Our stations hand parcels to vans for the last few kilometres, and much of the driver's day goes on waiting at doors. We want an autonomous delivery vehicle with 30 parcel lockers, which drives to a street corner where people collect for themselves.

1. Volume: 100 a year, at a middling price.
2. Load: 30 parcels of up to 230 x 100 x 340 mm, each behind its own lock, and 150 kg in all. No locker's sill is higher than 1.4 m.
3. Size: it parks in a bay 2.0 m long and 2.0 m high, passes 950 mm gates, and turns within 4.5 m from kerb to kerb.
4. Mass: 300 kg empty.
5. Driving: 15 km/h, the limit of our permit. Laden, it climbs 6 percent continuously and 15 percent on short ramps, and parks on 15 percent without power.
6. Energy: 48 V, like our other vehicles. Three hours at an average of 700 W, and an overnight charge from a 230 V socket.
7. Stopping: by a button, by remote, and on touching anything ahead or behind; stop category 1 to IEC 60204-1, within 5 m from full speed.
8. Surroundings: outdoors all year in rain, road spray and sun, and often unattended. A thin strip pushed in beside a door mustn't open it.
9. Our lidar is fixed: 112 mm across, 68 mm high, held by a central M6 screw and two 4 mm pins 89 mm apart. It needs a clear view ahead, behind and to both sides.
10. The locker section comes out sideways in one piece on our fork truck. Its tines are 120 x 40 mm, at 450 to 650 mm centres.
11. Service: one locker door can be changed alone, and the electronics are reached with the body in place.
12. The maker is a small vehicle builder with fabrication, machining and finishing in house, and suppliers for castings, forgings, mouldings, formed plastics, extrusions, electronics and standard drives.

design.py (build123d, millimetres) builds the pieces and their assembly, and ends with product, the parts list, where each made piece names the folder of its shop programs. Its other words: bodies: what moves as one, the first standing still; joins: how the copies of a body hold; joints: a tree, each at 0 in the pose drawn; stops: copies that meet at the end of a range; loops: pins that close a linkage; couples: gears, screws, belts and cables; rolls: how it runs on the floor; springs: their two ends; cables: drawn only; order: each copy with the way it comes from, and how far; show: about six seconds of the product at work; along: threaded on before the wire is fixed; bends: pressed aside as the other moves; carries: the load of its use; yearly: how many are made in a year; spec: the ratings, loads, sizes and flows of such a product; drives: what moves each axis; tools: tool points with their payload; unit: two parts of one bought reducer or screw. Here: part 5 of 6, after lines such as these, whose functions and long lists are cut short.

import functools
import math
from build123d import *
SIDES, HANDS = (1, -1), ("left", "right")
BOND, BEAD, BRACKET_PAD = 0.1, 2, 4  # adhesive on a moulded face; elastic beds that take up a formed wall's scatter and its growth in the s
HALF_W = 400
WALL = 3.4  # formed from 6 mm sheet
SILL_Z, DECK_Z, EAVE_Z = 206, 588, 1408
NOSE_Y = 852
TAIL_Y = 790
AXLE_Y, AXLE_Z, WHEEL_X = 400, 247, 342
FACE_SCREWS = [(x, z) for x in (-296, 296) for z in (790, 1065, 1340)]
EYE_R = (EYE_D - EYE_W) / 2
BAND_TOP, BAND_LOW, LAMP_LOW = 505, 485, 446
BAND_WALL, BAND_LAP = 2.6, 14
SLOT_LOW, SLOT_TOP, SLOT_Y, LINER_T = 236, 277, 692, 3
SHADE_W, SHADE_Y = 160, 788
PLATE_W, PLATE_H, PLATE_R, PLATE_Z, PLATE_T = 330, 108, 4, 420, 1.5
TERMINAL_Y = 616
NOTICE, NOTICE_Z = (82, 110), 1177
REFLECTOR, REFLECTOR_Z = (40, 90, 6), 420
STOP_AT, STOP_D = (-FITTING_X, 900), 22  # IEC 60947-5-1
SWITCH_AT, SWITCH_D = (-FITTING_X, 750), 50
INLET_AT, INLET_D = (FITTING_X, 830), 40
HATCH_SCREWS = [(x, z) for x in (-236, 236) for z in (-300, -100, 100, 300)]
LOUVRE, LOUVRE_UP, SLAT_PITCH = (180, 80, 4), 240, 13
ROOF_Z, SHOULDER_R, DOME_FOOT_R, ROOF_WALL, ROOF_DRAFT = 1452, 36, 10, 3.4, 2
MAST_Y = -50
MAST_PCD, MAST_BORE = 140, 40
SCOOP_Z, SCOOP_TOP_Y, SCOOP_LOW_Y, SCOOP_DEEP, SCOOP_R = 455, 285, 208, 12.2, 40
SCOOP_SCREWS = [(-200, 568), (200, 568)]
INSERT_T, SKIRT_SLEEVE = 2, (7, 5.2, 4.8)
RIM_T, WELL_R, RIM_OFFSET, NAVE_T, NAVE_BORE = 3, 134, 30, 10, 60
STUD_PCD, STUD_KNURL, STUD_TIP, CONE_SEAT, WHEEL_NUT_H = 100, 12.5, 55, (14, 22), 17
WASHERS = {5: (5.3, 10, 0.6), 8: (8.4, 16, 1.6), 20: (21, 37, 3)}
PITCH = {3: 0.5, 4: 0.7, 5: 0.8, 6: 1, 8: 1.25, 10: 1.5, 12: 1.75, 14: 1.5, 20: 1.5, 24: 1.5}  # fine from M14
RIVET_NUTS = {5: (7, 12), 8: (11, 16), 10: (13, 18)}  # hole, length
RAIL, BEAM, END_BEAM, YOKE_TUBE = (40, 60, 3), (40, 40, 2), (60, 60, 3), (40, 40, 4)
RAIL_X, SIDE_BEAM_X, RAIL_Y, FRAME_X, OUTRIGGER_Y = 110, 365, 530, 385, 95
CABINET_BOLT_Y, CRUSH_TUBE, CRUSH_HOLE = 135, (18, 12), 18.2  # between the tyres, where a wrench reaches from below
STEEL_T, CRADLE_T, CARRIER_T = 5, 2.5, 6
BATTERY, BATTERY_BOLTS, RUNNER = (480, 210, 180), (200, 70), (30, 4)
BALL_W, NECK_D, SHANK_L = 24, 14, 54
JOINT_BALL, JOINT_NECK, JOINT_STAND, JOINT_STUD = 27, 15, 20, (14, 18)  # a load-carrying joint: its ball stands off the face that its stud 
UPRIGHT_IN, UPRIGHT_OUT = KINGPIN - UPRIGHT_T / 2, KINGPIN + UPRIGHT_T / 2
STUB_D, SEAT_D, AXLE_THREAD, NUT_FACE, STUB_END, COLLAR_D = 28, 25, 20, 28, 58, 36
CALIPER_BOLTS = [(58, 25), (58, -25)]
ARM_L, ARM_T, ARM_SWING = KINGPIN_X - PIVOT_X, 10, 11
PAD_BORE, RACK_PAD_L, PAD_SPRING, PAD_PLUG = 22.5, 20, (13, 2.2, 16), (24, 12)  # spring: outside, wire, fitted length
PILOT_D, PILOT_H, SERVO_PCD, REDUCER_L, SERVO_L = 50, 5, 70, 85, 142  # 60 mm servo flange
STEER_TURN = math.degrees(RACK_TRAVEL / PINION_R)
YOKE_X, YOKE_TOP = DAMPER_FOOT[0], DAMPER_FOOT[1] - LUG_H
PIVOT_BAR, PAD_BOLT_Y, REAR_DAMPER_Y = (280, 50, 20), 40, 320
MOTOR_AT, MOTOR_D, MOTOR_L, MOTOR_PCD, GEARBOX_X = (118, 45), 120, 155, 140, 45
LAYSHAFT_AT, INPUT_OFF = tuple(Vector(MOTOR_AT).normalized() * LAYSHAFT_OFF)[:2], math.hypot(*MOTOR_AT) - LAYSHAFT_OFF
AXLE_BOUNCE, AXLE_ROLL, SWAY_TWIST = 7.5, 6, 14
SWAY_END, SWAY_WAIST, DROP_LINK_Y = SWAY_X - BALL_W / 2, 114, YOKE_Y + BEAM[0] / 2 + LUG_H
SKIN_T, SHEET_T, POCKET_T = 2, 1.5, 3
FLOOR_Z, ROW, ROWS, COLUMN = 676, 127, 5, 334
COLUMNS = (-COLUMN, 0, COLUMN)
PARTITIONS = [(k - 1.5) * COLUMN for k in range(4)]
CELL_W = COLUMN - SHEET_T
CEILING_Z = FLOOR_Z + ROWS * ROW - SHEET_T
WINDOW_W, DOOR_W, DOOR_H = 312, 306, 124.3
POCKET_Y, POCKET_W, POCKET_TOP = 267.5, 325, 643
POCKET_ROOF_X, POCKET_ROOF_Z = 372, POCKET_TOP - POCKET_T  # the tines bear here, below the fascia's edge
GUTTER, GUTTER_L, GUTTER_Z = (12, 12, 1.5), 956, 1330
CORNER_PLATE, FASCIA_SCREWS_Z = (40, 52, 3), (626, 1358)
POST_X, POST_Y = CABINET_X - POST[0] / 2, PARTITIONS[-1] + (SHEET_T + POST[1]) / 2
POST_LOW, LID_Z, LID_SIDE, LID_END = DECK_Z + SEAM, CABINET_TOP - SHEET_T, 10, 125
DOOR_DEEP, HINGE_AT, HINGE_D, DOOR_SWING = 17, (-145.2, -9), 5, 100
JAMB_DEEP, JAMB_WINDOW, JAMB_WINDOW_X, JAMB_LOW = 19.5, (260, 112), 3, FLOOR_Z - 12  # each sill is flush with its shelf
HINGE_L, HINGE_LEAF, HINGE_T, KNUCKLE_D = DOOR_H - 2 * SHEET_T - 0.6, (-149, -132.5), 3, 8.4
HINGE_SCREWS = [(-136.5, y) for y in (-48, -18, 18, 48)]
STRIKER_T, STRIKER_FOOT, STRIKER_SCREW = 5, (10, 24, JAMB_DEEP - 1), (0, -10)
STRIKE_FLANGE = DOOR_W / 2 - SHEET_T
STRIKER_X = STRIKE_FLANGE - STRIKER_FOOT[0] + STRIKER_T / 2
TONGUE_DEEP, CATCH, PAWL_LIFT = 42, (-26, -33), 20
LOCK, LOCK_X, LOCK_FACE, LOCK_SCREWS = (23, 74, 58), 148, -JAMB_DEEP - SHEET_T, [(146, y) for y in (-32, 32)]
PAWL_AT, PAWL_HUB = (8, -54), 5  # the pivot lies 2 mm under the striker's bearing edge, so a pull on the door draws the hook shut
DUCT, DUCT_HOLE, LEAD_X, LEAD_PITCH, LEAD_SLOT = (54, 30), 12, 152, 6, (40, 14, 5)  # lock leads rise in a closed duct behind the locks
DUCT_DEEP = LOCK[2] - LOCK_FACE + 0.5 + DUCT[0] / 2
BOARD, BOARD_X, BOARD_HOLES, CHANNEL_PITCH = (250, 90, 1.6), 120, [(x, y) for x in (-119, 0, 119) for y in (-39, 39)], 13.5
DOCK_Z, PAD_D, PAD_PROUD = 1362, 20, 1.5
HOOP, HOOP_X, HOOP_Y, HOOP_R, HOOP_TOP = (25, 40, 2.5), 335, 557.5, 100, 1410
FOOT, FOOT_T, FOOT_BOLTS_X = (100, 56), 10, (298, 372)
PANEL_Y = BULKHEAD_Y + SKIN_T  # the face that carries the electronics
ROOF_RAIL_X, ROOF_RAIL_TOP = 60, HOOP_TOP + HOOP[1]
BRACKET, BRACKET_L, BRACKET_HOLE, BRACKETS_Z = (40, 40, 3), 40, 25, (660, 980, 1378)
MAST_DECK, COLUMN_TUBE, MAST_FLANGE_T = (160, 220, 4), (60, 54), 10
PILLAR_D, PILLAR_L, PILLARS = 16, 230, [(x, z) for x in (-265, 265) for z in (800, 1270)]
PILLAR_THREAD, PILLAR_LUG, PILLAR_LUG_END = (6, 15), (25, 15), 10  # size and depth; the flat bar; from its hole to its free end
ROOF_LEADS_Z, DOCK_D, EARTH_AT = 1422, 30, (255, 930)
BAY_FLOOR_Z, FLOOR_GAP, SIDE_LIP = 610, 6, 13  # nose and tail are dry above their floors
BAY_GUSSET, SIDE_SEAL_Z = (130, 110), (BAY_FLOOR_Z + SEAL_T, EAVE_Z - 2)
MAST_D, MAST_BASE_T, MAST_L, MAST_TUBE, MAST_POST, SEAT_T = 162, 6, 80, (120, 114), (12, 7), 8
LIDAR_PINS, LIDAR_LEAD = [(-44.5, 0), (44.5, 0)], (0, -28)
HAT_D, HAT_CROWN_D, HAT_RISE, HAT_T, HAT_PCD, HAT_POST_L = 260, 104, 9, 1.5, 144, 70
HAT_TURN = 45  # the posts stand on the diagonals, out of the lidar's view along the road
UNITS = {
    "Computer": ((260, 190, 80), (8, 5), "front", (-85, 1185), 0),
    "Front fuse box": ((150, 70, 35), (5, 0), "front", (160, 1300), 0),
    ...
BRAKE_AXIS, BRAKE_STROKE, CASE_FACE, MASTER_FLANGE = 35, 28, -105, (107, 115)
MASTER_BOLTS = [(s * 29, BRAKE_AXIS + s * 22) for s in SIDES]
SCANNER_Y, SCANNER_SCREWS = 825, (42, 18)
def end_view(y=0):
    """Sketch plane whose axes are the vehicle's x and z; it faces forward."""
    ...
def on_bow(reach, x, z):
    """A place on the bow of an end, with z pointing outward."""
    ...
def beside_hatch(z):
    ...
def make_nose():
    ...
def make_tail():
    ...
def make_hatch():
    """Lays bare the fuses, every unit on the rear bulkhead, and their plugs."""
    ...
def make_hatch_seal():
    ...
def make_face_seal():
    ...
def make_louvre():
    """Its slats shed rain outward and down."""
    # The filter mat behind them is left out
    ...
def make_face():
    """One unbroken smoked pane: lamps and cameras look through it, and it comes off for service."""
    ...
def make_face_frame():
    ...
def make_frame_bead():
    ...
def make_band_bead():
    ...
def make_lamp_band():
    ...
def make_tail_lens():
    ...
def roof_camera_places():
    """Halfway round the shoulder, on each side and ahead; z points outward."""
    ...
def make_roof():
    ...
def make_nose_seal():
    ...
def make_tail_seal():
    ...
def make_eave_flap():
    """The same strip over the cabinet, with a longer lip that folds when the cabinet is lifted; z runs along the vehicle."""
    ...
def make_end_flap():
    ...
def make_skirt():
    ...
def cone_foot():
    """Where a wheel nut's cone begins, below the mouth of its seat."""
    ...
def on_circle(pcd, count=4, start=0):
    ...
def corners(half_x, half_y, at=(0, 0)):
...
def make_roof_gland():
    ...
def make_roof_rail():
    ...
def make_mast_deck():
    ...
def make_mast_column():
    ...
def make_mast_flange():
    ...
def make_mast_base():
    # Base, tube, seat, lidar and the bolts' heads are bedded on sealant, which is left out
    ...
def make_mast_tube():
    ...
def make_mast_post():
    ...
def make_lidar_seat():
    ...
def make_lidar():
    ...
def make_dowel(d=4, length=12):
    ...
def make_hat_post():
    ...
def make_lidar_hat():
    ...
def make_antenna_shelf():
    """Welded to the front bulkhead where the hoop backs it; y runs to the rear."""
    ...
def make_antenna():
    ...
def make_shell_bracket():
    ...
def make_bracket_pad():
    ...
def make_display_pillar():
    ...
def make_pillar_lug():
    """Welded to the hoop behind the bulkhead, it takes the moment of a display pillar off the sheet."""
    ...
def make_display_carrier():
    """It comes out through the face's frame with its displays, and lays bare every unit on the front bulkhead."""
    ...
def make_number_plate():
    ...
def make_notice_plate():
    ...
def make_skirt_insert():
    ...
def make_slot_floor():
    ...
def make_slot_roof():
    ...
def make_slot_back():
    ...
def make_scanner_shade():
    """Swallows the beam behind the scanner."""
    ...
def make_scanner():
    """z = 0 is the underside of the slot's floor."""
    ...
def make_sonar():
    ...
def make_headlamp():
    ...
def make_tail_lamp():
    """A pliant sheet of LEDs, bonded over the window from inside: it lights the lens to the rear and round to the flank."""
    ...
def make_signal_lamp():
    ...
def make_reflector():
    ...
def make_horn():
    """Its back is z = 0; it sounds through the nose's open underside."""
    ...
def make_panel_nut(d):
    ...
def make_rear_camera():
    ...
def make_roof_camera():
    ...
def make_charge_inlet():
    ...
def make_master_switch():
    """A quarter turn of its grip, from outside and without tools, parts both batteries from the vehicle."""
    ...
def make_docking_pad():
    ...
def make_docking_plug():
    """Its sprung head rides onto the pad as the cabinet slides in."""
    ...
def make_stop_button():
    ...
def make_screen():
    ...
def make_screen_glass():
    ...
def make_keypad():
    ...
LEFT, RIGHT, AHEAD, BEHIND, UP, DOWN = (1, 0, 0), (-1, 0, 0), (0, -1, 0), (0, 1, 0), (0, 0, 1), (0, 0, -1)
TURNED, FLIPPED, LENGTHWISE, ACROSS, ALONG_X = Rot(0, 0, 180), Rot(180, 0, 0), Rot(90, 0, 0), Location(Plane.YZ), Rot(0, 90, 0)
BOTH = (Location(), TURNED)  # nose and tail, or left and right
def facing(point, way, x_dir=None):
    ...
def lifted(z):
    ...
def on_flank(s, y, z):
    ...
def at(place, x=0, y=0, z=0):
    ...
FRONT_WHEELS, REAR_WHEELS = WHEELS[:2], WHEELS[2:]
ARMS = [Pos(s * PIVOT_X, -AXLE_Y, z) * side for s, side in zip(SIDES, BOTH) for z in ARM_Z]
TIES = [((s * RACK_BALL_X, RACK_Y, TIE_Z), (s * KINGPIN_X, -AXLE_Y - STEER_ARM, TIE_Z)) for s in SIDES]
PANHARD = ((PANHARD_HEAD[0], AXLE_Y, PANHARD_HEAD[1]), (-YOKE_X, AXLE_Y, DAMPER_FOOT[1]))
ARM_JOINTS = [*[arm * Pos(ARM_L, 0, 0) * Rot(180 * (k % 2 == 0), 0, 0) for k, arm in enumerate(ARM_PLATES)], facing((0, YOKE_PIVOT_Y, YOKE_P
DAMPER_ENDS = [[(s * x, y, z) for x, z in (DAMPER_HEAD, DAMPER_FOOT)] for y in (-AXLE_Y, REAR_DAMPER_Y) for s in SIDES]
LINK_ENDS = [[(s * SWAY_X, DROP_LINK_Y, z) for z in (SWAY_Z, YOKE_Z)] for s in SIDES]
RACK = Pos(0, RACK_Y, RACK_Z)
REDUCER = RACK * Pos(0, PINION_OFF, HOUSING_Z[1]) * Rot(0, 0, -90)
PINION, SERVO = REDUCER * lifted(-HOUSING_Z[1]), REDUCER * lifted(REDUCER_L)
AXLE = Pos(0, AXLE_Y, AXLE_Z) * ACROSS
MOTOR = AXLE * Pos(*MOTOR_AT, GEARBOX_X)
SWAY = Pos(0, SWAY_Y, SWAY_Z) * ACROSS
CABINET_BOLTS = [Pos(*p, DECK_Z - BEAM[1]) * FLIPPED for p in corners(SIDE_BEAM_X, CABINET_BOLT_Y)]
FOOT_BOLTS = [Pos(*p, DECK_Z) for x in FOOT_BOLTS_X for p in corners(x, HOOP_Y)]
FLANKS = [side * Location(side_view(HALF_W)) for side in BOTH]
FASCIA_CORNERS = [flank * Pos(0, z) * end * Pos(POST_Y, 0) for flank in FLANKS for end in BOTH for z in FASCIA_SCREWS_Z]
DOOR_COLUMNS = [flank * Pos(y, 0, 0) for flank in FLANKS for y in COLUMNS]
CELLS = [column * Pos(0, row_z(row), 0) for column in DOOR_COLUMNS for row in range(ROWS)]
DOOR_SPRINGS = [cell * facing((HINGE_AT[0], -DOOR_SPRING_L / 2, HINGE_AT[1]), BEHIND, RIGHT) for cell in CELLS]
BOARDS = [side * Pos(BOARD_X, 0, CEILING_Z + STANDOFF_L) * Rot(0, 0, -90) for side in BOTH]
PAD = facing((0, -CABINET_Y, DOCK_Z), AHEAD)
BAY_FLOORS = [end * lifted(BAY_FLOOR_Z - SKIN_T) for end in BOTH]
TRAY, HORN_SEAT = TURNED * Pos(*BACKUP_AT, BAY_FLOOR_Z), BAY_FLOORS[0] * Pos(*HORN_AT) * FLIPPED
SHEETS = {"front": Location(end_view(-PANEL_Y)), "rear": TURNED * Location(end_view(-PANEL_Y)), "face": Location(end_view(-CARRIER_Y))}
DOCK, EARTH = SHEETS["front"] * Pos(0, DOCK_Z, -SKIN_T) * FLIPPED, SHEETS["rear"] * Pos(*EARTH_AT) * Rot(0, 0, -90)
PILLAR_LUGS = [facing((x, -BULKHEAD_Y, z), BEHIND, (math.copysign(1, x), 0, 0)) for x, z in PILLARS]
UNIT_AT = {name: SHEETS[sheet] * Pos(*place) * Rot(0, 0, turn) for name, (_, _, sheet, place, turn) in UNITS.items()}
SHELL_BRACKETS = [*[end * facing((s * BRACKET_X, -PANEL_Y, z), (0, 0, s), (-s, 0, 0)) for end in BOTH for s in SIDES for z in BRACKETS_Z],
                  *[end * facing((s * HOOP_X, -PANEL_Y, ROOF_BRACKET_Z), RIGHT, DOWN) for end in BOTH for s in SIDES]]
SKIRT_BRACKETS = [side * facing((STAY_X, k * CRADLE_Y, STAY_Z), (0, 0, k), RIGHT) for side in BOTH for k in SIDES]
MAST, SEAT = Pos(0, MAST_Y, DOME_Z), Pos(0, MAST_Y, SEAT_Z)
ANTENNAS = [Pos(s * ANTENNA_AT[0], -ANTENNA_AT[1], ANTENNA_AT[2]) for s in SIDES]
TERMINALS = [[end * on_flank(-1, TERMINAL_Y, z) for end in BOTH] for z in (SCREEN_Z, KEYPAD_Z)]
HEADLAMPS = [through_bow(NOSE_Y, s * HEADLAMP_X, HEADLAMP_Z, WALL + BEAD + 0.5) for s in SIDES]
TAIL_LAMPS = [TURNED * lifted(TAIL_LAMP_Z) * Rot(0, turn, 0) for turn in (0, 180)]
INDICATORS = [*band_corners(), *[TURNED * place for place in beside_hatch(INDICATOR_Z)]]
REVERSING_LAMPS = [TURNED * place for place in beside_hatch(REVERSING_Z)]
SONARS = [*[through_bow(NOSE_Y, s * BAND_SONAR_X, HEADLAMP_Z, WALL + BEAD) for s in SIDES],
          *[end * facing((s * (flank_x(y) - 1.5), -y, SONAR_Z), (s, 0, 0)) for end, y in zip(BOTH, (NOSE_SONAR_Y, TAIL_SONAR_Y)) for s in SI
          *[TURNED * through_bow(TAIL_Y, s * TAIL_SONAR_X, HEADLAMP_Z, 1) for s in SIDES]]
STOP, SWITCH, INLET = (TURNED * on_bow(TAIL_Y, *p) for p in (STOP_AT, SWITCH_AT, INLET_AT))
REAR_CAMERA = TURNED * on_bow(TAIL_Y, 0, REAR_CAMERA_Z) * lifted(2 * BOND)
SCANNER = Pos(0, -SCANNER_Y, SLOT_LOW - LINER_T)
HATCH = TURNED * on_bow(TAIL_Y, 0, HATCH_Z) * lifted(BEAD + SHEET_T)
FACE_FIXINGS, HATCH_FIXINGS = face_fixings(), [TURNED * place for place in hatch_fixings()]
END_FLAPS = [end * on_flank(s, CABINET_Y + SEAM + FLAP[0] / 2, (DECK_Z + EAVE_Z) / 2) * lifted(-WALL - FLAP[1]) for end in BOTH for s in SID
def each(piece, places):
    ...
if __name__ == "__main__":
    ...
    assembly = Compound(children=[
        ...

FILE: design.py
        *each(make_cap_screw(8, 25), [place * lifted(FOOT_T + WASHERS[8][2]) for place in FOOT_BOLTS]),  # Hoop bolt
        SHEETS["front"] * lifted(-SKIN_T) * make_front_bulkhead(),  # Front bulkhead-1
        DOCK * make_docking_plug(),  # Docking plug-1
        DOCK * FLIPPED * lifted(SKIN_T) * make_panel_nut(DOCK_D),  # Docking plug nut-1
        SHEETS["front"] * make_roof_gland(),  # Roof gland-1
        SHEETS["rear"] * lifted(-SKIN_T) * make_rear_bulkhead(),  # Rear bulkhead-1
        BAY_FLOORS[0] * make_nose_floor(),  # Nose floor-1
        BAY_FLOORS[1] * make_tail_floor(),  # Tail floor-1
        *each(make_bay_gusset(), [end * TURNED * Pos(s * HOOP_X - SKIN_T / 2, PANEL_Y, BAY_FLOOR_Z) * ACROSS for end in BOTH for s in SIDES]),  # Bay gusset
        BAY_FLOORS[0] * make_nose_floor_seal(),  # Nose floor seal-1
        BAY_FLOORS[1] * make_tail_floor_seal(),  # Tail floor seal-1
        *each(make_side_seal(), [end * lifted(sum(SIDE_SEAL_Z) / 2) * Rot(0, turn, 0) for end in BOTH for turn in (0, 180)]),  # Side seal
        BAY_FLOORS[0] * lifted(SKIN_T) * make_nose_gland(),  # Nose gland-1
        BAY_FLOORS[1] * lifted(SKIN_T) * make_tail_gland(),  # Tail gland-1
        HORN_SEAT * make_horn(),  # Horn-1
        HORN_SEAT * FLIPPED * lifted(SKIN_T) * make_button_screw(6, 12),  # Horn screw-1
        EARTH * lifted(-SKIN_T) * make_clinch_stud(),  # Earth stud-1
        EARTH * make_washer(5),  # Earth washer-1
        EARTH * lifted(WASHERS[5][2]) * make_earth_lug(),  # Earth lug-1
        EARTH * lifted(WASHERS[5][2] + 1) * make_nut(5, "lock"),  # Earth nut-1
        *each(make_roof_rail(), [Pos(s * ROOF_RAIL_X, 0, HOOP_TOP + HOOP[1] / 2) * LENGTHWISE for s in SIDES]),  # Roof rail
        Pos(0, MAST_Y, ROOF_RAIL_TOP) * make_mast_deck(),  # Mast deck-1
        Pos(0, MAST_Y, ROOF_RAIL_TOP + MAST_DECK[2]) * make_mast_column(),  # Mast column-1
        MAST * lifted(-ROOF_WALL - MAST_FLANGE_T) * make_mast_flange(),  # Mast flange-1
        *each(make_antenna_shelf(), [place * lifted(-SKIN_T) for place in ANTENNAS]),  # Antenna shelf
        *each(make_antenna(), ANTENNAS),  # Antenna
        *each(make_button_screw(6, 12), [place * lifted(-SKIN_T) * FLIPPED for place in ANTENNAS]),  # Antenna screw
        *each(make_pillar_lug(), PILLAR_LUGS),  # Pillar lug
        *each(make_display_pillar(), [SHEETS["front"] * Pos(*p) for p in PILLARS]),  # Display pillar
        SHEETS["face"] * lifted(-SKIN_T) * make_display_carrier(),  # Display carrier-1
        *each(make_button_screw(PILLAR_THREAD[0], 12), [SHEETS["face"] * Pos(*p) for p in PILLARS]),  # Pillar screw
        *each(make_cap_screw(PILLAR_THREAD[0], 30), [lug * lifted(PILLAR_LUG[1]) for lug in PILLAR_LUGS]),  # Pillar bolt

        Location() * make_nose(),  # Nose-1
        Location() * make_frame_bead(),  # Frame bead-1
        Location() * make_face_frame(),  # Face frame-1
        Location() * make_face_seal(),  # Face seal-1
        Location() * make_face(),  # Face-1
        *each(make_cover_nut(), [place * lifted(-WALL - BEAD) for place in FACE_FIXINGS]),  # Cover nut
        *each(make_button_screw(5, 16), FACE_FIXINGS),  # Face screw
        *each(make_band_bead(), [lifted(z) for z in (LAMP_LOW - BAND_LAP / 2, BAND_TOP + BAND_LAP / 2)]),  # Band bead
        Location() * make_lamp_band(),  # Lamp band-1
        *each(make_headlamp(), HEADLAMPS),  # Headlamp
        *each(make_sonar(), SONARS),  # Sonar
        *each(make_number_plate(), [end * on_bow(reach, 0, PLATE_Z) * lifted(PLATE_T + BOND) for end, reach in zip(BOTH, (NOSE_Y, TAIL_Y))]),  # Number plate
        lifted(SLOT_LOW - LINER_T) * make_slot_floor(),  # Slot floor-1
        lifted(SLOT_TOP) * make_slot_roof(),  # Slot roof-1
        Pos(0, LINER_T - SLOT_Y, (SLOT_LOW + SLOT_TOP) / 2) * LENGTHWISE * make_slot_back(),  # Slot back-1
        Pos(0, -SHADE_Y, (SLOT_LOW + SLOT_TOP) / 2) * LENGTHWISE * make_scanner_shade(),  # Scanner shade-1
        SCANNER * make_scanner(),  # Scanner-1
        *each(make_button_screw(4, 10), [SCANNER * Pos(*p, LINER_T) for p in corners(*SCANNER_SCREWS)]),  # Scanner screw
        *each(make_screen(), TERMINALS[0]),  # Screen
        *each(make_screen_glass(), [screen * Pos(0, 6, 1) for screen in TERMINALS[0]]),  # Screen glass
        *each(make_keypad(), TERMINALS[1]),  # Keypad
        *each(make_notice_plate(), [end * on_flank(1, TERMINAL_Y, NOTICE_Z) * lifted(BOND) for end in BOTH]),  # Notice plate
        TURNED * make_tail(),  # Tail-1
        TURNED * make_hatch_seal(),  # Hatch seal-1
        HATCH * make_hatch(),  # Hatch-1
        HATCH * Pos(0, LOUVRE_UP) * make_louvre(),  # Louvre-1
        *each(make_cover_nut(), HATCH_FIXINGS),  # Cover nut
        *each(make_button_screw(5, 16), [place * lifted(BEAD + SHEET_T) for place in HATCH_FIXINGS]),  # Hatch screw
        *each(make_end_flap(), END_FLAPS),  # End flap
        *each(make_tail_lamp(), TAIL_LAMPS),  # Tail lamp
        *each(make_tail_lens(), TAIL_LAMPS),  # Tail lens
        *each(make_signal_lamp(), INDICATORS),  # Indicator
        *each(make_signal_lamp(), REVERSING_LAMPS),  # Reversing lamp
        *each(make_reflector(), [TURNED * place * lifted(BOND) for place in beside_hatch(REFLECTOR_Z)]),  # Reflector
        SWITCH * make_master_switch(),  # Master switch-1
        SWITCH * FLIPPED * lifted(WALL + 3 * BOND) * make_panel_nut(SWITCH_D),  # Master switch nut-1
        STOP * make_stop_button(),  # Stop button-1
        STOP * FLIPPED * lifted(WALL + BOND) * make_panel_nut(STOP_D),  # Stop button nut-1
        INLET * make_charge_inlet(),  # Charge inlet-1
        INLET * FLIPPED * lifted(WALL + 2 * BOND) * make_panel_nut(INLET_D),  # Charge inlet nut-1
        REAR_CAMERA * make_rear_camera(),  # Rear camera-1
        Location() * make_roof(),  # Roof-1
        *each(make_roof_camera(), roof_camera_places()),  # Roof camera
        Location() * make_nose_seal(),  # Nose seal-1
        TURNED * make_tail_seal(),  # Tail seal-1
        *each(make_eave_flap(), [side * Pos(HALF_W, 0, EAVE_Z) * LENGTHWISE for side in BOTH]),  # Eave flap
        *each(make_skirt(), FLANKS),  # Skirt
        *each(make_skirt_insert(), [flank * lifted(-SCOOP_DEEP) for flank in FLANKS]),  # Skirt insert
        *each(make_rivet_nut(5), [flank * Pos(*p, FRAME_X - HALF_W) * FLIPPED for flank in FLANKS for p in SCOOP_SCREWS]),  # Skirt nut
        *each(make_skirt_sleeve(), [flank * Pos(*p, FRAME_X - HALF_W) for flank in FLANKS for p in SCOOP_SCREWS]),  # Skirt sleeve
        *each(make_button_screw(5, 16), [flank * Pos(*p, INSERT_T - SCOOP_DEEP) for flank in FLANKS for p in SCOOP_SCREWS]),  # Skirt screw
        *each(make_shell_bracket(), SHELL_BRACKETS + SKIRT_BRACKETS),  # Shell bracket
        *each(make_bracket_pad(), SHELL_BRACKETS + SKIRT_BRACKETS),  # Bracket pad
        *each(make_clinch_nut(), [bracket * facing((BRACKET_HOLE, BRACKET[2], 0), BEHIND) for bracket in SHELL_BRACKETS + SKIRT_BRACKETS]),  # Bracket nut
        *each(make_button_screw(5, 10), [bracket * facing((BRACKET_HOLE, -SKIN_T, 0), AHEAD) for bracket in SHELL_BRACKETS]),  # Bracket screw
        *each(make_button_screw(5, 10), [bracket * facing((BRACKET_HOLE, -CRADLE_T, 0), AHEAD) for bracket in SKIRT_BRACKETS]),  # Bracket screw

        MAST * make_mast_base(),  # Mast base-1
        MAST * lifted(MAST_BASE_T) * make_mast_tube(),  # Mast tube-1
        *each(make_mast_post(), [MAST * Pos(*p, MAST_BASE_T) for p in on_circle(MAST_PCD)]),  # Mast post
        SEAT * lifted(-SEAT_T) * make_lidar_seat(),  # Lidar seat-1
        *each(make_cap_screw(6, 110), [SEAT * Pos(*p) for p in on_circle(MAST_PCD)]),  # Mast bolt
        *each(make_dowel(), [SEAT * Pos(*p, -SEAT_T) for p in LIDAR_PINS]),  # Dowel
        SEAT * make_lidar(),  # Lidar-1
        SEAT * lifted(-SEAT_T) * FLIPPED * make_cap_screw(6, 16),  # Lidar screw-1
        *each(make_hat_post(), [SEAT * Pos(*p) for p in on_circle(HAT_PCD, start=HAT_TURN)]),  # Hat post
        SEAT * lifted(HAT_POST_L + HAT_RISE) * FLIPPED * make_lidar_hat(),  # Lidar hat-1
        *each(make_button_screw(4, 8), [SEAT * Pos(*p, HAT_POST_L + HAT_T) for p in on_circle(HAT_PCD, start=HAT_TURN)]),  # Hat screw

        lifted(FLOOR_Z - SKIN_T) * make_cabinet_floor(),  # Cabinet floor-1
        lifted(CEILING_Z) * make_cabinet_ceiling(),  # Cabinet ceiling-1
        *each(make_partition(), [Location(end_view(y + SHEET_T / 2)) for y in PARTITIONS]),  # Partition
        *each(make_spine(), [Pos(-SHEET_T / 2, y, 0) * ACROSS for y in COLUMNS]),  # Spine
        *each(make_shelf(), [facing((0, y, FLOOR_Z + row * ROW), DOWN, (0, s, 0)) for y in COLUMNS for s in SIDES for row in range(1, ROWS)]),  # Shelf
        *each(make_fork_pocket(), [end * Pos(0, POCKET_Y, DECK_Z) for end in BOTH]),  # Fork pocket
        *each(make_pocket_roof(), [end * Pos(0, POCKET_Y, POCKET_ROOF_Z) for end in BOTH]),  # Pocket roof
        *each(make_rivet_nut(10), [end * Pos(s * SIDE_BEAM_X, CABINET_BOLT_Y, DECK_Z) for end in BOTH for s in SIDES]),  # Cabinet nut
        *each(make_cap_screw(10, 55), CABINET_BOLTS),  # Cabinet bolt
        *each(make_corner_post(), [Pos(*p, POST_LOW) for p in corners(POST_X, POST_Y)]),  # Corner post
        *each(make_fascia(), [flank * lifted(-SKIN_T) for flank in FLANKS]),  # Fascia
        *each(make_corner_plate(), FASCIA_CORNERS),  # Corner plate
        *each(make_button_screw(8, 16), [corner * lifted(CORNER_PLATE[2]) for corner in FASCIA_CORNERS]),  # Fascia screw
        *each(make_gutter(), [side * Pos(HALF_W, 0, GUTTER_Z) * LENGTHWISE for side in BOTH]),  # Gutter
        *each(make_lock_duct(), [column * facing((CELL_W / 2 - DUCT[1], 0, -DUCT_DEEP), LEFT, BEHIND) for column in DOOR_COLUMNS]),  # Lock duct
        *each(make_hinge_post(), DOOR_COLUMNS),  # Hinge post
        *each(make_jamb(), [column * lifted(LOCK_FACE) for column in DOOR_COLUMNS]),  # Jamb
        *each(make_door(), CELLS),  # Door
        *each(make_striker(), CELLS),  # Striker

        *each(make_button_screw(4, 8), [cell * Pos(DOOR_W / 2, *STRIKER_SCREW) * ALONG_X for cell in CELLS]),  # Striker screw
        *each(make_door_spring(), DOOR_SPRINGS),  # Door spring
        *each(make_door_gasket(), [cell * Pos(JAMB_WINDOW_X, 0, -JAMB_DEEP) for cell in CELLS]),  # Door gasket
        *each(make_hinge(), CELLS),  # Hinge
        *each(make_hinge_pin(), [cell * facing((HINGE_AT[0], DOOR_H / 2 + 0.2, HINGE_AT[1]), BEHIND) for cell in CELLS]),  # Hinge pin
        *each(make_button_screw(4, 12), [cell * Pos(*p, HINGE_T - JAMB_DEEP) for cell in CELLS for p in HINGE_SCREWS]),  # Hinge screw
        *each(make_lock_case(), CELLS),  # Lock case
        *each(make_lock_pawl(), CELLS),  # Lock pawl
        *each(make_button_screw(4, 8), [cell * Pos(*p, -JAMB_DEEP) for cell in CELLS for p in LOCK_SCREWS]),  # Lock screw
        *each(make_standoff(), [Pos(*p, CEILING_Z) for p in standoff_places()]),  # Standoff
        *each(make_lead_grommet(), [Pos(*p, CEILING_Z) for p in lead_places()]),  # Lead grommet
        *each(make_lock_board(), BOARDS),  # Lock board
        *each(make_button_screw(3, 6), [board * Pos(*p, BOARD[2]) for board in BOARDS for p in BOARD_HOLES]),  # Board screw
        lifted(LID_Z + SHEET_T) * Rot(0, 180, 0) * make_cabinet_lid(),  # Cabinet lid-1
        *each(make_button_screw(5, 10), [Pos(*p, LID_Z + SHEET_T) for p in corners(POST_X, POST_Y)]),  # Lid screw
        PAD * make_docking_pad(),  # Docking pad-1
        PAD * FLIPPED * lifted(SHEET_T) * make_panel_nut(PAD_D),  # Docking pad nut-1
    ])


def nth(name, *numbers):
    return [f"{name}-{n}" for n in numbers]


def span(name, first, last):
    return nth(name, *range(first, last + 1))


def share(name, size, number):
    """The number-th set of size copies."""
    return span(name, size * (number - 1) + 1, size * number)


def ones(*names, number=1):
    return [f"{name}-{number}" for name in names]


def made(material, finish, *names):
    return {name: {"folder": name.lower().replace(" ", "_"), "material": material, "finish": finish} for name in names}


def bought(name, grams=None, finish=None, material=None, threads=()):
    facts = {"bought": name, "grams": grams, "finish": finish, "material": material, "threads": list(threads)}
    return {key: value for key, value in facts.items() if value}


def thread(d, start, end, male=False, pitch=None):
    return {"male": male, "d": d, "pitch": pitch or PITCH[d], "from": start, "to": end}


def tapped(d, places, start, end):
    return [thread(d, [*p, start], [*p, end]) for p in places]


def unit(name, sold_as, grams, finish="black paint", threads=()):
    return {name: bought(sold_as, grams, finish, threads=tapped(4, unit_screws(name), 0, 9) if UNITS[name][2] == "face" else threads)}


def panel_nut(d, grams):
    return bought(f"panel nut M{d} x 1.5", grams, "black plastic", threads=[thread(d, [0, 0, 0], [0, 0, 6], pitch=1.5)])


def rivet_nut(d, grams):
    return bought(f"flush rivet nut M{d}", grams, "zinc steel", "steel", tapped(d, [(0, 0)], 0, RIVET_NUTS[d][1]))


SILVER, GLOSS, RED, PLATED = "#c6c6cb paint", "#0b0b10 plastic", "#d0222c plastic", "zinc steel"
ROD_END = "rod end M12 with 10 mm spherical bearing"
ARM_JOINT = "sealed load-carrying suspension ball joint, 27 mm ball, 36 mm press-in housing, stud M14 x 1.5"
HUB_BEARING = "sealed double-row angular-contact wheel bearing 25 x 52 x 37"
DAMPER = "coil-over damper 220 mm with bump stops and spherical eyes, spring 110 N/mm with a helper spring"
DROP_LINK = "stabiliser drop link with two spherical bearings"
REDUCER_UNIT = "planetary reducer 60 mm 30:1"
SERVO_UNIT = "servo motor 48 V 200 W 0.64 N m 3000 rpm with driver, absolute encoder and spring-applied brake 1.3 N m, IP65"
TRANSAXLE = "transaxle gearbox 18:1 with differential and splined half shafts"
MOTOR_UNIT = "permanent-magnet motor 48 V 2200 W 3000 rpm 15 N m peak with encoder and spring-applied brake 16 N m"
BRAKE_UNIT = "electric cylinder 48 V 250 W 1500 N with encoder"
MASTER_UNIT = "tandem master cylinder 19 mm with reservoir and pressure sensor"
LOCK_UNIT = "parcel-locker solenoid lock 12 V 1.5 A pulse with sprung hook and door switch"
HINGE_UNIT = "concealed stainless spring hinge 120 mm with a 3 mm leaf and a captive torsion spring, 1 mm wire, 12 coils"
ADHESIVE, EDGE_SEAL = "elastic polyurethane adhesive", "EPDM edge seal with a lip, for a 3 to 4 mm panel"
BULB_SEAL = "EPDM edge seal with a bulb, for a 2 mm panel"
SCREEN_UNIT = "touch screen 4 inch 12 V 3 W with camera"
PAD_Y = YOKE_TOP - BEAM[1] - AXLE_Z

PIECES = {
    **made("mild steel S235", "black paint", "Rail", "Side beam", "End beam", "Outrigger", "Cross tie", "Subframe plate", "Cradle wall", "Belly pan",
           "Battery runner", "Pivot bar", "Subframe web", "Mudguard", "Axle gusset", "Crush tube"),
    **made("structural steel S355", "black paint", "Lug", "Panhard hanger", "Pivot sleeve", "Wishbone plate", "Yoke tongue", "Yoke tube", "Trailing tube", "Sway arm",
           "Front carrier", "Rear carrier", "Bumper bar"),
    **made("steel C45", "blackened steel", "Rack", "Stub collar", "Stop collar"),
    **made("steel C45", PLATED, "Front hub", "Rear hub"),
    **made("phosphor bronze", "bronze", "Rack guide", "Rack pad"),
    **made("case-hardening steel 16MnCr5", "blackened steel", "Pinion"),
    **made("alloy steel 42CrMo4", "blackened steel", "Stub axle", "Sway bar"),
    **made("hardened shaft steel", "chrome", "Pivot spindle"),
    **made("stainless steel 420", "stainless steel", "Brake disc"),
    **made("aluminium 7075-T6", "aluminium", "Upright"),
    **made("aluminium 6061-T6", "aluminium", "Rack housing", "Tie rod", "Panhard rod", "Display pillar", "Mast column", "Mast flange", "Mast post"),
    **made("aluminium 6061-T6", "#3a3a42 paint", "Mast base", "Mast tube", "Lidar seat"),
    **made("aluminium 6063-T6", "aluminium", "Hoop", "Roof rail", "Shell bracket", "Corner post", "Bay guide", "Stop block", "Hinge post", "Pillar lug"),
    **made("aluminium 6063-T6", SILVER, "Gutter"),
    **made("aluminium 5052-H32", "aluminium", "Hoop foot", "Front bulkhead", "Rear bulkhead", "Nose floor", "Tail floor", "Bay gusset", "Backup tray", "Backup strap",
           "Mast deck", "Antenna shelf", "Cabinet floor", "Cabinet ceiling", "Partition", "Spine", "Shelf", "Jamb", "Lock duct", "Fork pocket", "Pocket roof", "Notice plate"),
    **made("aluminium 5052-H32", SILVER, "Fascia", "Door", "Corner plate", "Cabinet lid", "Hatch"),
    **made("aluminium 5052-H32", "#0b0b10 paint", "Display carrier"),
    **made("aluminium 5052-H32", "white paint", "Number plate"),
    **made("aluminium 5052-H32", "#3a3a42 paint", "Lidar hat"),
    **made("ABS", SILVER, "Nose", "Tail", "Skirt", "Wheel cover", "Slot floor", "Slot back"),
    **made("ASA", GLOSS, "Roof", "Face frame", "Slot roof", "Scanner shade"),
    **made("ASA", RED, "Cover disc", "Skirt insert"),
    **made("PC", GLOSS, "Lamp band"),
    **made("PC", "#484860 clear", "Face"),  # smoked
    **made("PC", RED, "Tail lens"),
    **made("rubber", "black rubber", "Front gland", "Rear gland", "Subframe gland", "Roof gland", "Nose gland", "Tail gland", "Loom hanger"),
    **made("FR4", "green plastic", "Lock board"),
    **{name: bought(size) for size, names in {
        "ISO4762 M10x55": ["Axle bolt", "Cabinet bolt"], "ISO4762 M10x50": ["Clevis bolt"],
        "ISO7380 M10x40": ["Rod end bolt"], "ISO4762 M10x35": ["Link bolt"],
        "ISO4762 M10x20": ["Pivot bolt"], "ISO4762 M8x45": ["Front caliper bolt"],
        "ISO4762 M8x25": ["Motor bolt", "Rear caliper bolt", "Hoop bolt"], "ISO4762 M8x20": ["Housing bolt", "Battery bolt"],
        "ISO4762 M6x20": ["Master bolt"], "ISO4762 M6x30": ["Pillar bolt"], "ISO4762 M6x110": ["Mast bolt"], "ISO4762 M6x16": ["Lidar screw"],
        "ISO4762 M5x16": ["Servo screw"], "ISO4762 M5x25": ["Sway screw"],
        "ISO7380 M6x12": ["Disc screw", "Antenna screw", "Horn screw", "Pillar screw"], "ISO7380 M5x16": ["Skirt screw", "Hatch screw"],
        "ISO7380 M5x10": ["Strap screw", "Bracket screw", "Lid screw"],
        "ISO7380 M4x30": ["Fan screw"], "ISO7380 M4x12": ["Hinge screw"], "ISO7380 M4x10": ["Scanner screw", "Unit screw"],
        "ISO7380 M4x8": ["Carrier screw", "Hat screw", "Lock screw", "Striker screw"], "ISO7380 M3x6": ["Board screw"],
        "ISO7040 M5": ["Earth nut"], "ISO7040 M10": ["Clevis nut"], "ISO10511 M20x1.5": ["Hub nut"],
        "ISO4035 M12": ["Rod end nut"], "ISO2338 6x40": ["Collar pin"], "ISO7089 M8": ["Battery washer", "Hoop washer"], "STUD M5x12": ["Earth stud"],
        "ISO7089 M20": ["Hub washer"], "ISO2338 4x12": ["Dowel"], "CLINCH M5": ["Strap nut", "Bracket nut"], "CLINCH M4": ["Unit nut"], "STANDOFF M3x10": ["Standoff"],
        "BEARING 6005": ["Pinion bearing inner", "Pinion bearing outer"], "BEARING 6205": ["Axle bearing inner", "Axle bearing outer"]}.items() for name in names},
    "Face screw": bought("ISO7380 M5x16", finish="black paint"), "Fascia screw": bought("ISO7380 M8x16", finish="black paint"),
    "Hoop nut": rivet_nut(8, 6), "Skirt nut": rivet_nut(5, 2), "Cabinet nut": rivet_nut(10, 8),
    "Cover nut": bought("flat-head rivet nut M5 for plastics", 2.5, PLATED, "steel", tapped(5, [(0, 0)], BEAD - BOND, -RIVET_NUTS[5][1])),
    "Pivot bush": bought("flanged sintered bronze bush 16 x 20 x 18", 18, "bronze", "sintered bronze"),
    "Sway bush": bought("flanged sintered bronze bush 12 x 16 x 10", 9, "bronze", "sintered bronze"),
    "Hub bearing inner": bought(HUB_BEARING, 140, "steel", "bearing steel"),
    "Hub bearing outer": bought(HUB_BEARING, 200, "steel", "bearing steel"),
    "Bearing circlip": bought("circlip DIN 472 52 x 2", 9, "blackened steel", "spring steel") | {"flexible": True},
    "Arm joint circlip": bought("circlip DIN 471 36 x 1.75", 5, "blackened steel", "spring steel") | {"flexible": True},
    "Wheel stud": bought("press-in wheel stud M12 x 1.5, class 10.9, knurled shank", 42, PLATED, "steel", [thread(12, [0, 0, RIM_OFFSET], [0, 0, STUD_TIP], True, 1.5)]),
    "Wheel nut": bought("wheel nut M12 x 1.5 with 60 degree cone, class 10", 25, PLATED, "steel",
                        [thread(12, [0, 0, cone_foot()], [0, 0, cone_foot() + WHEEL_NUT_H], pitch=1.5)]),
    "Rack boot": bought("steering rack bellows 80 mm, cuffs 48 and 37, 22 to 140 long", 36, "black rubber", "rubber NBR"),
    "Inner boot clamp": bought("stepless ear clamp 52 x 5", 5, "stainless steel", "stainless steel 304") | {"flexible": True},
    "Outer boot clamp": bought("stepless ear clamp 41 x 5", 4, "stainless steel", "stainless steel 304") | {"flexible": True},
    "Pinion key": bought("parallel key DIN 6885 A 5 x 5 x 32", 6, "steel", "steel"),
    "End cap": bought("sealing end cap 42 x 7, NBR on a steel cup, for an H8 bore", 12, "black rubber", "rubber NBR"),
    "Pad spring": bought("compression spring 13 x 2.2, 19 free, 55 N/mm, ground ends", 5, "steel", "spring steel"),
    "Pad plug": bought("socket screw plug M24 x 1.5 with locking patch", 34, PLATED, "steel", [thread(PAD_PLUG[0], [0, 0, PAD_PLUG[1]], [0, 0, 0], male=True)]),
    "Seal sleeve": bought("hardened and ground sleeve IR 25 x 32 x 22", 53, "steel", "bearing steel"),
    "Shaft seal": bought("radial lip seal 32 x 52 x 7", 18, "black rubber", "rubber NBR"),
    "Rod end": bought(ROD_END, 75, PLATED, "steel", [thread(12, [20, 0, 0], [SHANK_L, 0, 0], male=True)]),
    "Rod end ball": bought(ROD_END, 32, "chrome", "steel"),
    "Arm joint": bought(ARM_JOINT, 135, PLATED, "alloy steel"),
    "Arm joint ball": bought(ARM_JOINT, 125, "chrome", "alloy steel", [thread(JOINT_STUD[0], [0, 0, -JOINT_STAND], [0, 0, -JOINT_STAND - JOINT_STUD[1]], male=True)]),
    "Damper body": bought(DAMPER, 420, "black paint", "steel"),
    "Damper rod": bought(DAMPER, 220, "chrome", "steel"),
    "Road spring": bought(DAMPER, 420, "red paint", "spring steel"),
    "Damper ball": bought(DAMPER, 32, "chrome", "steel"),
    "Drop link": bought(DROP_LINK, 115, PLATED, "steel"),
    "Link ball": bought(DROP_LINK, 32, "chrome", "steel"),
    "Reducer case": bought(REDUCER_UNIT, 750, "aluminium", "aluminium", tapped(5, on_circle(SERVO_PCD), REDUCER_L, REDUCER_L - 8)),
    "Reducer output": bought(REDUCER_UNIT, 330, "steel", "steel"),
    "Reducer input": bought(REDUCER_UNIT, 55, "steel", "steel"),
    "Servo stator": bought(SERVO_UNIT, 1250, "black paint", "aluminium"),
    "Servo rotor": bought(SERVO_UNIT, 430, "steel", "steel"),
    "Transaxle case": bought(TRANSAXLE, 8500, "aluminium", "aluminium", [
        *[thread(10, [x, PAD_Y, z], [x, PAD_Y - 20, z]) for x, z in corners(PAD_BOLT_Y, YOKE_X)],
        *tapped(8, [(MOTOR_AT[0] + x, MOTOR_AT[1] + y) for x, y in on_circle(MOTOR_PCD, start=66)], GEARBOX_X, GEARBOX_X - 16)]),
    "Transaxle input": bought(TRANSAXLE, 280, "steel", "steel"),
    "Layshaft": bought(TRANSAXLE, 750, "steel", "steel"),
    "Differential": bought(TRANSAXLE, 1500, "steel", "steel"),
    "Half shaft": bought(TRANSAXLE, 1700, "steel", "steel", [thread(AXLE_THREAD, [0, 0, NUT_FACE], [0, 0, STUB_END], male=True)]),
    "Motor stator": bought(MOTOR_UNIT, 7800, "black paint", "aluminium"),
    "Motor rotor": bought(MOTOR_UNIT, 3200, "steel", "steel"),
    **{f"{end} caliper": bought(f"hydraulic brake caliper with {piston} mm piston for a 190 mm disc, M10 x 1 port", 650, "black paint", "aluminium",
                                tapped(8, CALIPER_BOLTS, UPRIGHT_OUT, UPRIGHT_OUT + 18)) for end, piston in (("Front", 32), ("Rear", 16))},
    "Rim": bought("aluminium wheel 12 x 4.00 B, 4 x 100 with cone seats, ET30, with a lip for a wheel trim", 2500, "aluminium", "aluminium"),
    "Clip ring": bought("wheel-trim spring clip with barbed fingers for a 12 inch rim", 45, "black plastic", "PA6") | {"flexible": True},
    "Tyre": bought("tubeless tyre 135/70 R12", 4300, "black rubber", "rubber"),
    "Contact edge": bought("safety contact edge 34 x 30, 720 long, 8.2 kilohm", 450, "#2c2c30 rubber", "rubber EPDM"),
    "Bumper plug": bought("ribbed end plug for 40 x 30 tube", 6, "black plastic", "LDPE"),
    "Battery": bought("LiFePO4 battery 48 V 60 Ah with protection board, thermistor and fuse", 32000, "dark grey paint", threads=tapped(8, corners(*BATTERY_BOLTS), 0, 16)),
    **unit("Power box", "power distribution unit 48 V with 80 A main fuse, four branch fuses, precharge, contactor and timed safety relay", 2000),
    **unit("Chassis controller", "vehicle control unit 12 V 8 W with CAN, fused outputs and remote-stop receiver", 700, "aluminium"),
    **unit("Converter", "bidirectional DC-DC converter 48 V to 12 V 40 A", 1300, "aluminium"),
    "Backup battery": bought("sealed lead battery 12 V 12 Ah", 3600, "black plastic"),
    "Backup plug": bought("push-on connector for two 6.3 mm tabs, with a 40 A blade fuse", 30, "black plastic"),
    **unit("Front fuse box", "blade fuse box 12 V 30 A, four ways", 220, "black plastic"),
    **unit("Computer", "fanless vehicle computer 12 V 90 W", 4200),
    **unit("Display controller", "LED display and lamp controller 12 V 5 W", 380, "aluminium"),
    **unit("Ethernet switch", "Ethernet switch with five powered ports 12 V 5 W", 450),
    **unit("Mobile router", "4G router 12 V 6 W", 300),
    **unit("Navigation unit", "satellite receiver with inertial unit 12 V 4 W", 400, "aluminium"),
    **unit("Brake cylinder case", BRAKE_UNIT, 2200, "aluminium", [thread(6, [CASE_FACE, *p], [CASE_FACE + 15, *p]) for p in MASTER_BOLTS]),
    **unit("Master cylinder", MASTER_UNIT, 900, "aluminium"),
    **unit("Traction controller", "motor controller 48 V 100 A with CAN and brake output", 2000, "aluminium"),
    **unit("Charger", "isolated on-board battery charger 230 V to 48 V 15 A", 2800, "aluminium"),
    **unit("Tail junction box", "body controller 12 V 5 W with CAN, video input and Ethernet", 350),
    **unit("Text display", "LED matrix display 512 x 128, 4 mm pitch, 12 V 30 W", 700, "#b4b2c4 plastic"),
    **unit("Stereo camera", "stereo camera 12 V 4 W with lens hoods and mounting stalk", 450, "#34343c plastic"),
    "Brake plunger": bought(BRAKE_UNIT, 300, "chrome", "steel", [thread(8, [-135, 0, BRAKE_AXIS], [-147, 0, BRAKE_AXIS], male=True)]),
    "Master piston": bought(MASTER_UNIT, 120, "steel", "steel", [thread(8, [85, 0, BRAKE_AXIS], [70, 0, BRAKE_AXIS])]),
    "Fan": bought("filter fan 92 mm 12 V 3 W with finger guard, IP54", 110, "black plastic"),
    "Eye lamp": bought("LED ring lamp 166 mm 12 V 4 W with opal diffuser", 110, "white plastic", threads=tapped(4, [(0, s * EYE_R) for s in SIDES], 0, 9)),
    "Front camera": bought("driving camera 1080p 12 V 2 W", 60, "black plastic", threads=tapped(4, [(s * 14, 0) for s in SIDES], 0, 9)),
    "Rear camera": bought("flush camera 1080p 12 V 2 W", 30, "black plastic"),
    "Roof camera": bought("fisheye camera 12 V 2 W, IP67", 15, "black plastic"),
    "Headlamp": bought("white LED lamp 44 mm 12 V 3 W, IP67", 70, "white plastic"),
    "Tail lamp": bought("pliant red LED lamp panel 230 x 160, tail and stop, 12 V 6 W", 85, "red plastic"),
    "Indicator": bought("amber LED lamp 30 mm 12 V 2 W with a clear lens, IP67", 25, "#a9a6a8 plastic"),
    "Reversing lamp": bought("white LED lamp 30 mm 12 V 2 W, IP67", 25, "white plastic"),
    "Reflector": bought("self-adhesive red reflector 90 x 40", 20, "red plastic", "acrylic"),
    "Horn": bought("horn with warning and reversing tones 12 V 12 W, IP67", 220, "black plastic", threads=tapped(6, [(0, 0)], 0, 14)),
    "Master switch": bought("lockable master switch, two poles, 60 V 150 A, IP67", 260, "red plastic", threads=[thread(SWITCH_D, [0, 0, 0], [0, 0, -16], True, 1.5)]),
    "Sonar": bought("ultrasonic sensor 24 mm 12 V with LIN bus, IP67", 15, "black plastic"),
    "Scanner": bought("single-line laser scanner 12 V 4 W, IP67", 250, "#1d4f66 plastic", threads=tapped(4, corners(*SCANNER_SCREWS), 0, -8)),
    "Lidar": bought("16-line lidar 12 V 9 W", 850, "aluminium", threads=tapped(6, [(0, 0)], 0, 10)),
    "Antenna": bought("satellite antenna 80 mm", 150, "white plastic", threads=tapped(6, [(0, 0)], 0, 14)),
    "Hat post": bought("hexagon spacer M4 x 70, male and female", 22, "stainless steel", "stainless steel",
                       [thread(4, [0, 0, 0], [0, 0, -7], male=True), *tapped(4, [(0, 0)], HAT_POST_L, HAT_POST_L - 9)]),
    "Screen": bought(SCREEN_UNIT, 170, "black plastic"),
    "Screen glass": bought(SCREEN_UNIT, 11, "#8d8aa8 plastic"),
    "Keypad": bought("stainless keypad with 12 keys and code scanner 12 V 2 W", 420, "stainless steel"),
    "Stop button": bought("emergency stop button 22 mm, two NC contacts", 60, "red plastic", threads=[thread(STOP_D, [0, 0, 0], [0, 0, -16], True, 1.5)]),
    "Charge inlet": bought("charging inlet 230 V with earth pin, 6.3 A fuse and cap, IP67", 110, "black plastic", threads=[thread(INLET_D, [0, 0, 0], [0, 0, -16], True, 1.5)]),
    "Lock case": bought(LOCK_UNIT, 130, PLATED, "steel", tapped(4, LOCK_SCREWS, LOCK_FACE, LOCK_FACE - 9)),
    "Lock pawl": bought(LOCK_UNIT, 11, PLATED, "steel"),
    "Striker": bought("hardened striker with a guard foot for a parcel-locker lock", 46, PLATED, "hardened steel",
                      [thread(4, [STRIKE_FLANGE, *STRIKER_SCREW], [STRIKER_X - STRIKER_T / 2, *STRIKER_SCREW])]),
    "Door gasket": bought("EPDM lip seal 21 high, 20 N a metre when bent 3 mm, its corners glued", 19, "black rubber", "rubber EPDM"),
    "Hinge": bought(HINGE_UNIT, 84, "stainless steel", "stainless steel 304"),
    "Hinge pin": bought("grooved hinge pin 5 x 125.5 with flat head and tapered tip", 20, "stainless steel", "stainless steel 304"),
    "Door spring": bought(HINGE_UNIT, 2.5, "stainless steel", "stainless spring steel 301"),
    "Docking pad": bought("docking contact pad, 6 poles, 10 A", 15, "black plastic", threads=[thread(PAD_D, [0, 0, 0], [0, 0, -12], True, 1.5)]),
    "Docking plug": bought("sprung docking connector, 6 poles, 10 A", 60, "black plastic", threads=[thread(DOCK_D, [0, 0, 0], [0, 0, -12], True, 1.5)]),
    "Docking plug nut": panel_nut(DOCK_D, 5), "Docking pad nut": panel_nut(PAD_D, 4),
    "Stop button nut": panel_nut(STOP_D, 4), "Charge inlet nut": panel_nut(INLET_D, 7), "Master switch nut": panel_nut(SWITCH_D, 8),
    "Grommet": bought("cable grommet for a 30 mm hole", 6, "black rubber", "rubber EPDM"),
    "Lead grommet": bought("oval cable grommet for a 40 x 14 slot", 2, "black rubber", "rubber EPDM"),
    "Earth lug": bought("tinned ring terminal M5 for the 4 mm2 earth lead", 3, "tin", "copper"),
    "Earth washer": bought("toothed contact washer M5", 0.3, "stainless steel", "stainless steel"),
    "Frame bead": bought(f"{ADHESIVE}, bead for the face's frame", 70, "black rubber", "rubber PU"),
    "Band bead": bought(f"{ADHESIVE}, bead for the lamp band", 27, "black rubber", "rubber PU"),
    "Bracket pad": bought(f"{ADHESIVE}, bed 40 x 40", 8, "black rubber", "rubber PU"),
    "Nose seal": bought(f"{EDGE_SEAL}, 1320 long", 48, "black rubber", "rubber EPDM"),
    "Tail seal": bought(f"{EDGE_SEAL}, 1140 long", 42, "black rubber", "rubber EPDM"),
    "Eave flap": bought(f"{EDGE_SEAL}, 1065 long", 46, "#bcbcc2 rubber", "rubber EPDM"),
    "End flap": bought("EPDM strip 25 x 2", 49, "#bcbcc2 rubber", "rubber EPDM"),
    "Face seal": bought("self-adhesive foam tape 23 x 3, 2530 long", 23, "black rubber", "foam EPDM"),
    "Hatch seal": bought("self-adhesive foam tape 23 x 3, 2190 long", 20, "black rubber", "foam EPDM"),
    "Strap pad": bought("self-adhesive foam tape 23 x 3, 90 long", 0.8, "black rubber", "foam EPDM"),
    "Nose floor seal": bought(f"{BULB_SEAL}, 1220 long", 65, "black rubber", "rubber EPDM"),
    "Tail floor seal": bought(f"{BULB_SEAL}, 1100 long", 58, "black rubber", "rubber EPDM"),
    "Side seal": bought("EPDM lip seal 25 x 2, 795 long", 43, "black rubber", "rubber EPDM"),
    "Louvre": bought("louvred vent for a 180 x 80 opening, with filter mat, IP54", 85, "#bcbcc2 plastic", "ASA"),
    "Skirt sleeve": bought("spacer sleeve 7 x 5.2 x 4.8", 0.65, PLATED, "steel"),
}

CORNERS = [f"{hand} {end}" for end in ("front", "rear") for hand in HANDS]
CELL_NUMBERS = range(1, len(CELLS) + 1)
BAYS = ((1, "front", "Nose"), (2, "rear", "Tail"))
FACE_NUTS, HATCH_NUTS = span("Cover nut", 1, len(FACE_SCREWS)), span("Cover nut", len(FACE_SCREWS) + 1, len(FACE_SCREWS + HATCH_SCREWS))
TAIL_SIGNALS = nth("Indicator", 3, 4) + nth("Reversing lamp", 1, 2)


def fixings(name, places_on, sheet):
    """The copies of a screw or nut on one bulkhead; those of the front one count first."""
    before = 0 if sheet == "front" else len(places_on("front"))
    return span(name, before + 1, before + len(places_on(sheet)))


def clevis(*numbers):
    return [copy for n in numbers for copy in share("Lug", 2, n) + ones("Clevis bolt", "Clevis nut", number=n)]


def rod_ends(*numbers):
    return nth("Rod end", *numbers) + nth("Rod end nut", *numbers)


def wishbone(n):
    return ones("Pivot sleeve", "Wishbone plate", "Arm joint", "Arm joint circlip", number=n) + share("Pivot bush", 2, n)


def road_wheel(n):
    return [*ones("Tyre", "Rim", "Wheel cover", "Clip ring", "Cover disc", "Brake disc", number=n),
            *[c for name in ("Disc screw", "Wheel stud", "Wheel nut") for c in share(name, 4, n)]]


def bodies():
    moving = {
        "frame": ["Rail-1"],
        "pinion": ones("Pinion", "Pinion key", "Reducer output") + nth("Pinion bearing inner", 1, 2),
        "servo rotor": ones("Servo rotor", "Reducer input"),
        "rack": ["Rack-1", *nth("Rod end ball", 1, 3), *nth("Rod end bolt", 1, 3), *[c for name in ("Stop collar", "Collar pin", "Outer boot clamp") for c in nth(name, 1, 2)]],
        "rear axle": [*ones("Transaxle case", "Motor stator", "Yoke tube", "Yoke tongue"), "Rod end ball-6",
                      *ones("Arm joint", "Arm joint circlip", number=5), *nth("Bearing circlip", 3, 4), *clevis(7, 8, 9, 10, 11),
                      *[c for name in ("Trailing tube", "Axle bearing outer", "Shaft seal") for c in nth(name, 1, 2)], *nth("Rear caliper", 1, 2), *span("Crush tube", 5, 8),
                      *[c for name in ("Axle bolt", "Motor bolt", "Rear caliper bolt") for c in span(name, 1, 4)], *nth("Damper ball", 7, 8), *nth("Link ball", 3, 4)],
        "motor rotor": ones("Motor rotor", "Transaxle input"),
        "layshaft": ["Layshaft-1"],
        "differential": ["Differential-1"],
        "panhard rod": ["Panhard rod-1", *rod_ends(5, 6)],
        "left sway arm": ones("Sway bar", "Sway arm", "Sway screw", "Link ball", "Link bolt"),
        "right sway arm": ones("Sway arm", "Sway screw", "Link ball", "Link bolt", number=2),
        "brake plunger": ones("Brake plunger", "Master piston"),
    }
    for n, hand in enumerate(HANDS, 1):
        moving |= {
            f"{hand} lower wishbone": wishbone(2 * n - 1),
            f"{hand} upper wishbone": wishbone(2 * n) + clevis(4 + n) + nth("Damper ball", 4 + n),
            f"{hand} knuckle": [*ones("Upright", "Stub axle", "Stub collar", "Hub bearing inner", "Hub washer", "Hub nut", "Front caliper", number=n),
                                *ones("Rod end ball", "Rod end bolt", number=2 * n),
                                *[c for name in ("Arm joint ball", "Front caliper bolt") for c in share(name, 2, n)]],
            f"{hand} tie rod": [f"Tie rod-{n}", *rod_ends(2 * n - 1, 2 * n)],
            f"{hand} front wheel": road_wheel(n) + ones("Front hub", "Hub bearing outer", "Bearing circlip", number=n),
            f"{hand} rear wheel": road_wheel(n + 2) + ones("Rear hub", "Half shaft", "Seal sleeve", "Axle bearing inner", number=n)
                                  + ones("Hub washer", "Hub nut", number=n + 2),
            f"{hand} drop link": [f"Drop link-{n}"],
        }
    for n, corner in enumerate(CORNERS, 1):
        moving |= {f"{corner} damper": [f"Damper body-{n}"], f"{corner} damper rod": [f"Damper rod-{n}"]}
    for n in CELL_NUMBERS:
        moving |= {f"door {n}": ones("Door", "Door gasket", "Striker", "Striker screw", number=n), f"pawl {n}": [f"Lock pawl-{n}"]}
    return moving


def joint(kind, on, moves, point, axis, name=None, **more):
    return {"name": name or moves, "type": kind, "on": on, "moves": moves, "at": point, "axis": axis, **more}


def joints():
    """The road works the suspension: a wheel rises on a bump, and drops into a dip."""
    tree = [
        joint("hinge", "frame", "pinion", at(REDUCER), UP, "steering", range=[-STEER_TURN, STEER_TURN]),
        joint("hinge", "frame", "servo rotor", at(SERVO), UP),
        joint("slide", "frame", "rack", at(RACK), LEFT),
        joint("ball", "frame", "rear axle", at(ARM_JOINTS[4]), UP, range={"tilt": [-AXLE_ROLL, AXLE_ROLL], "lean": [-AXLE_BOUNCE, AXLE_BOUNCE]}),
        joint("hinge", "rear axle", "differential", at(AXLE), LEFT, "traction"),
        joint("hinge", "rear axle", "layshaft", at(AXLE, *LAYSHAFT_AT), LEFT),
        joint("hinge", "rear axle", "motor rotor", at(MOTOR), LEFT),
        joint("ball", "frame", "panhard rod", PANHARD[0], BEHIND),
        joint("hinge", "frame", "left sway arm", at(SWAY), LEFT),
        # The bar twists along its whole length
        joint("hinge", "left sway arm", "right sway arm", at(SWAY, z=-SWAY_END), LEFT, "stabiliser twist", range=[-SWAY_TWIST, SWAY_TWIST], flexes="Sway bar-1"),
        joint("slide", "frame", "brake plunger", at(UNIT_AT["Brake cylinder case"], z=BRAKE_AXIS), RIGHT, "brake", range=[0, BRAKE_STROKE]),
    ]
    for k, (s, hand) in enumerate(zip(SIDES, HANDS)):
        tree += [
            joint("hinge", "frame", f"{hand} lower wishbone", at(ARMS[2 * k]), (0, -s, 0), f"{hand} suspension", range=[-ARM_SWING, ARM_SWING], holds_by="load"),
            joint("hinge", "frame", f"{hand} upper wishbone", at(ARMS[2 * k + 1]), (0, -s, 0)),
            joint("ball", f"{hand} lower wishbone", f"{hand} knuckle", at(ARM_JOINTS[2 * k]), UP),
            joint("ball", "rack", f"{hand} tie rod", TIES[k][0], UP),
            joint("hinge", f"{hand} knuckle", f"{hand} front wheel", at(FRONT_WHEELS[k]), LEFT),
            joint("hinge", "rear axle", f"{hand} rear wheel", at(REAR_WHEELS[k]), LEFT),
            joint("ball", f"{hand} sway arm", f"{hand} drop link", LINK_ENDS[k][0], LEFT),
        ]
    for corner, (head, foot) in zip(CORNERS, DAMPER_ENDS):
        tree += [joint("ball", "frame", f"{corner} damper", head, BEHIND),
                 joint("slide", f"{corner} damper", f"{corner} damper rod", head, (Vector(head) - Vector(foot)).normalized())]
    for n, cell in zip(CELL_NUMBERS, CELLS):
        tree += [joint("hinge", "frame", f"pawl {n}", at(cell, STRIKER_X, *PAWL_AT), -cell.x_axis.direction, range=[0, PAWL_LIFT]),
                 joint("hinge", "frame", f"door {n}", at(cell, HINGE_AT[0], 0, HINGE_AT[1]), DOWN, range=[0, DOOR_SWING],
                       after={f"pawl {n}": PAWL_LIFT}, holds_by=ones("Lock pawl", "Striker", number=n))]
    return tree


def loops():
    closed = [("panhard rod", "rear axle", PANHARD[1])]
    for k, hand in enumerate(HANDS):
        closed += [(f"{hand} upper wishbone", f"{hand} knuckle", at(ARM_JOINTS[2 * k + 1])), (f"{hand} tie rod", f"{hand} knuckle", TIES[k][1]),
                   (f"{hand} front damper rod", f"{hand} upper wishbone", DAMPER_ENDS[k][1]), (f"{hand} rear damper rod", "rear axle", DAMPER_ENDS[k + 2][1]),
                   (f"{hand} drop link", "rear axle", LINK_ENDS[k][1])]
    return [{"between": [a, b], "at": point, "axis": UP, "type": "ball"} for a, b, point in closed]
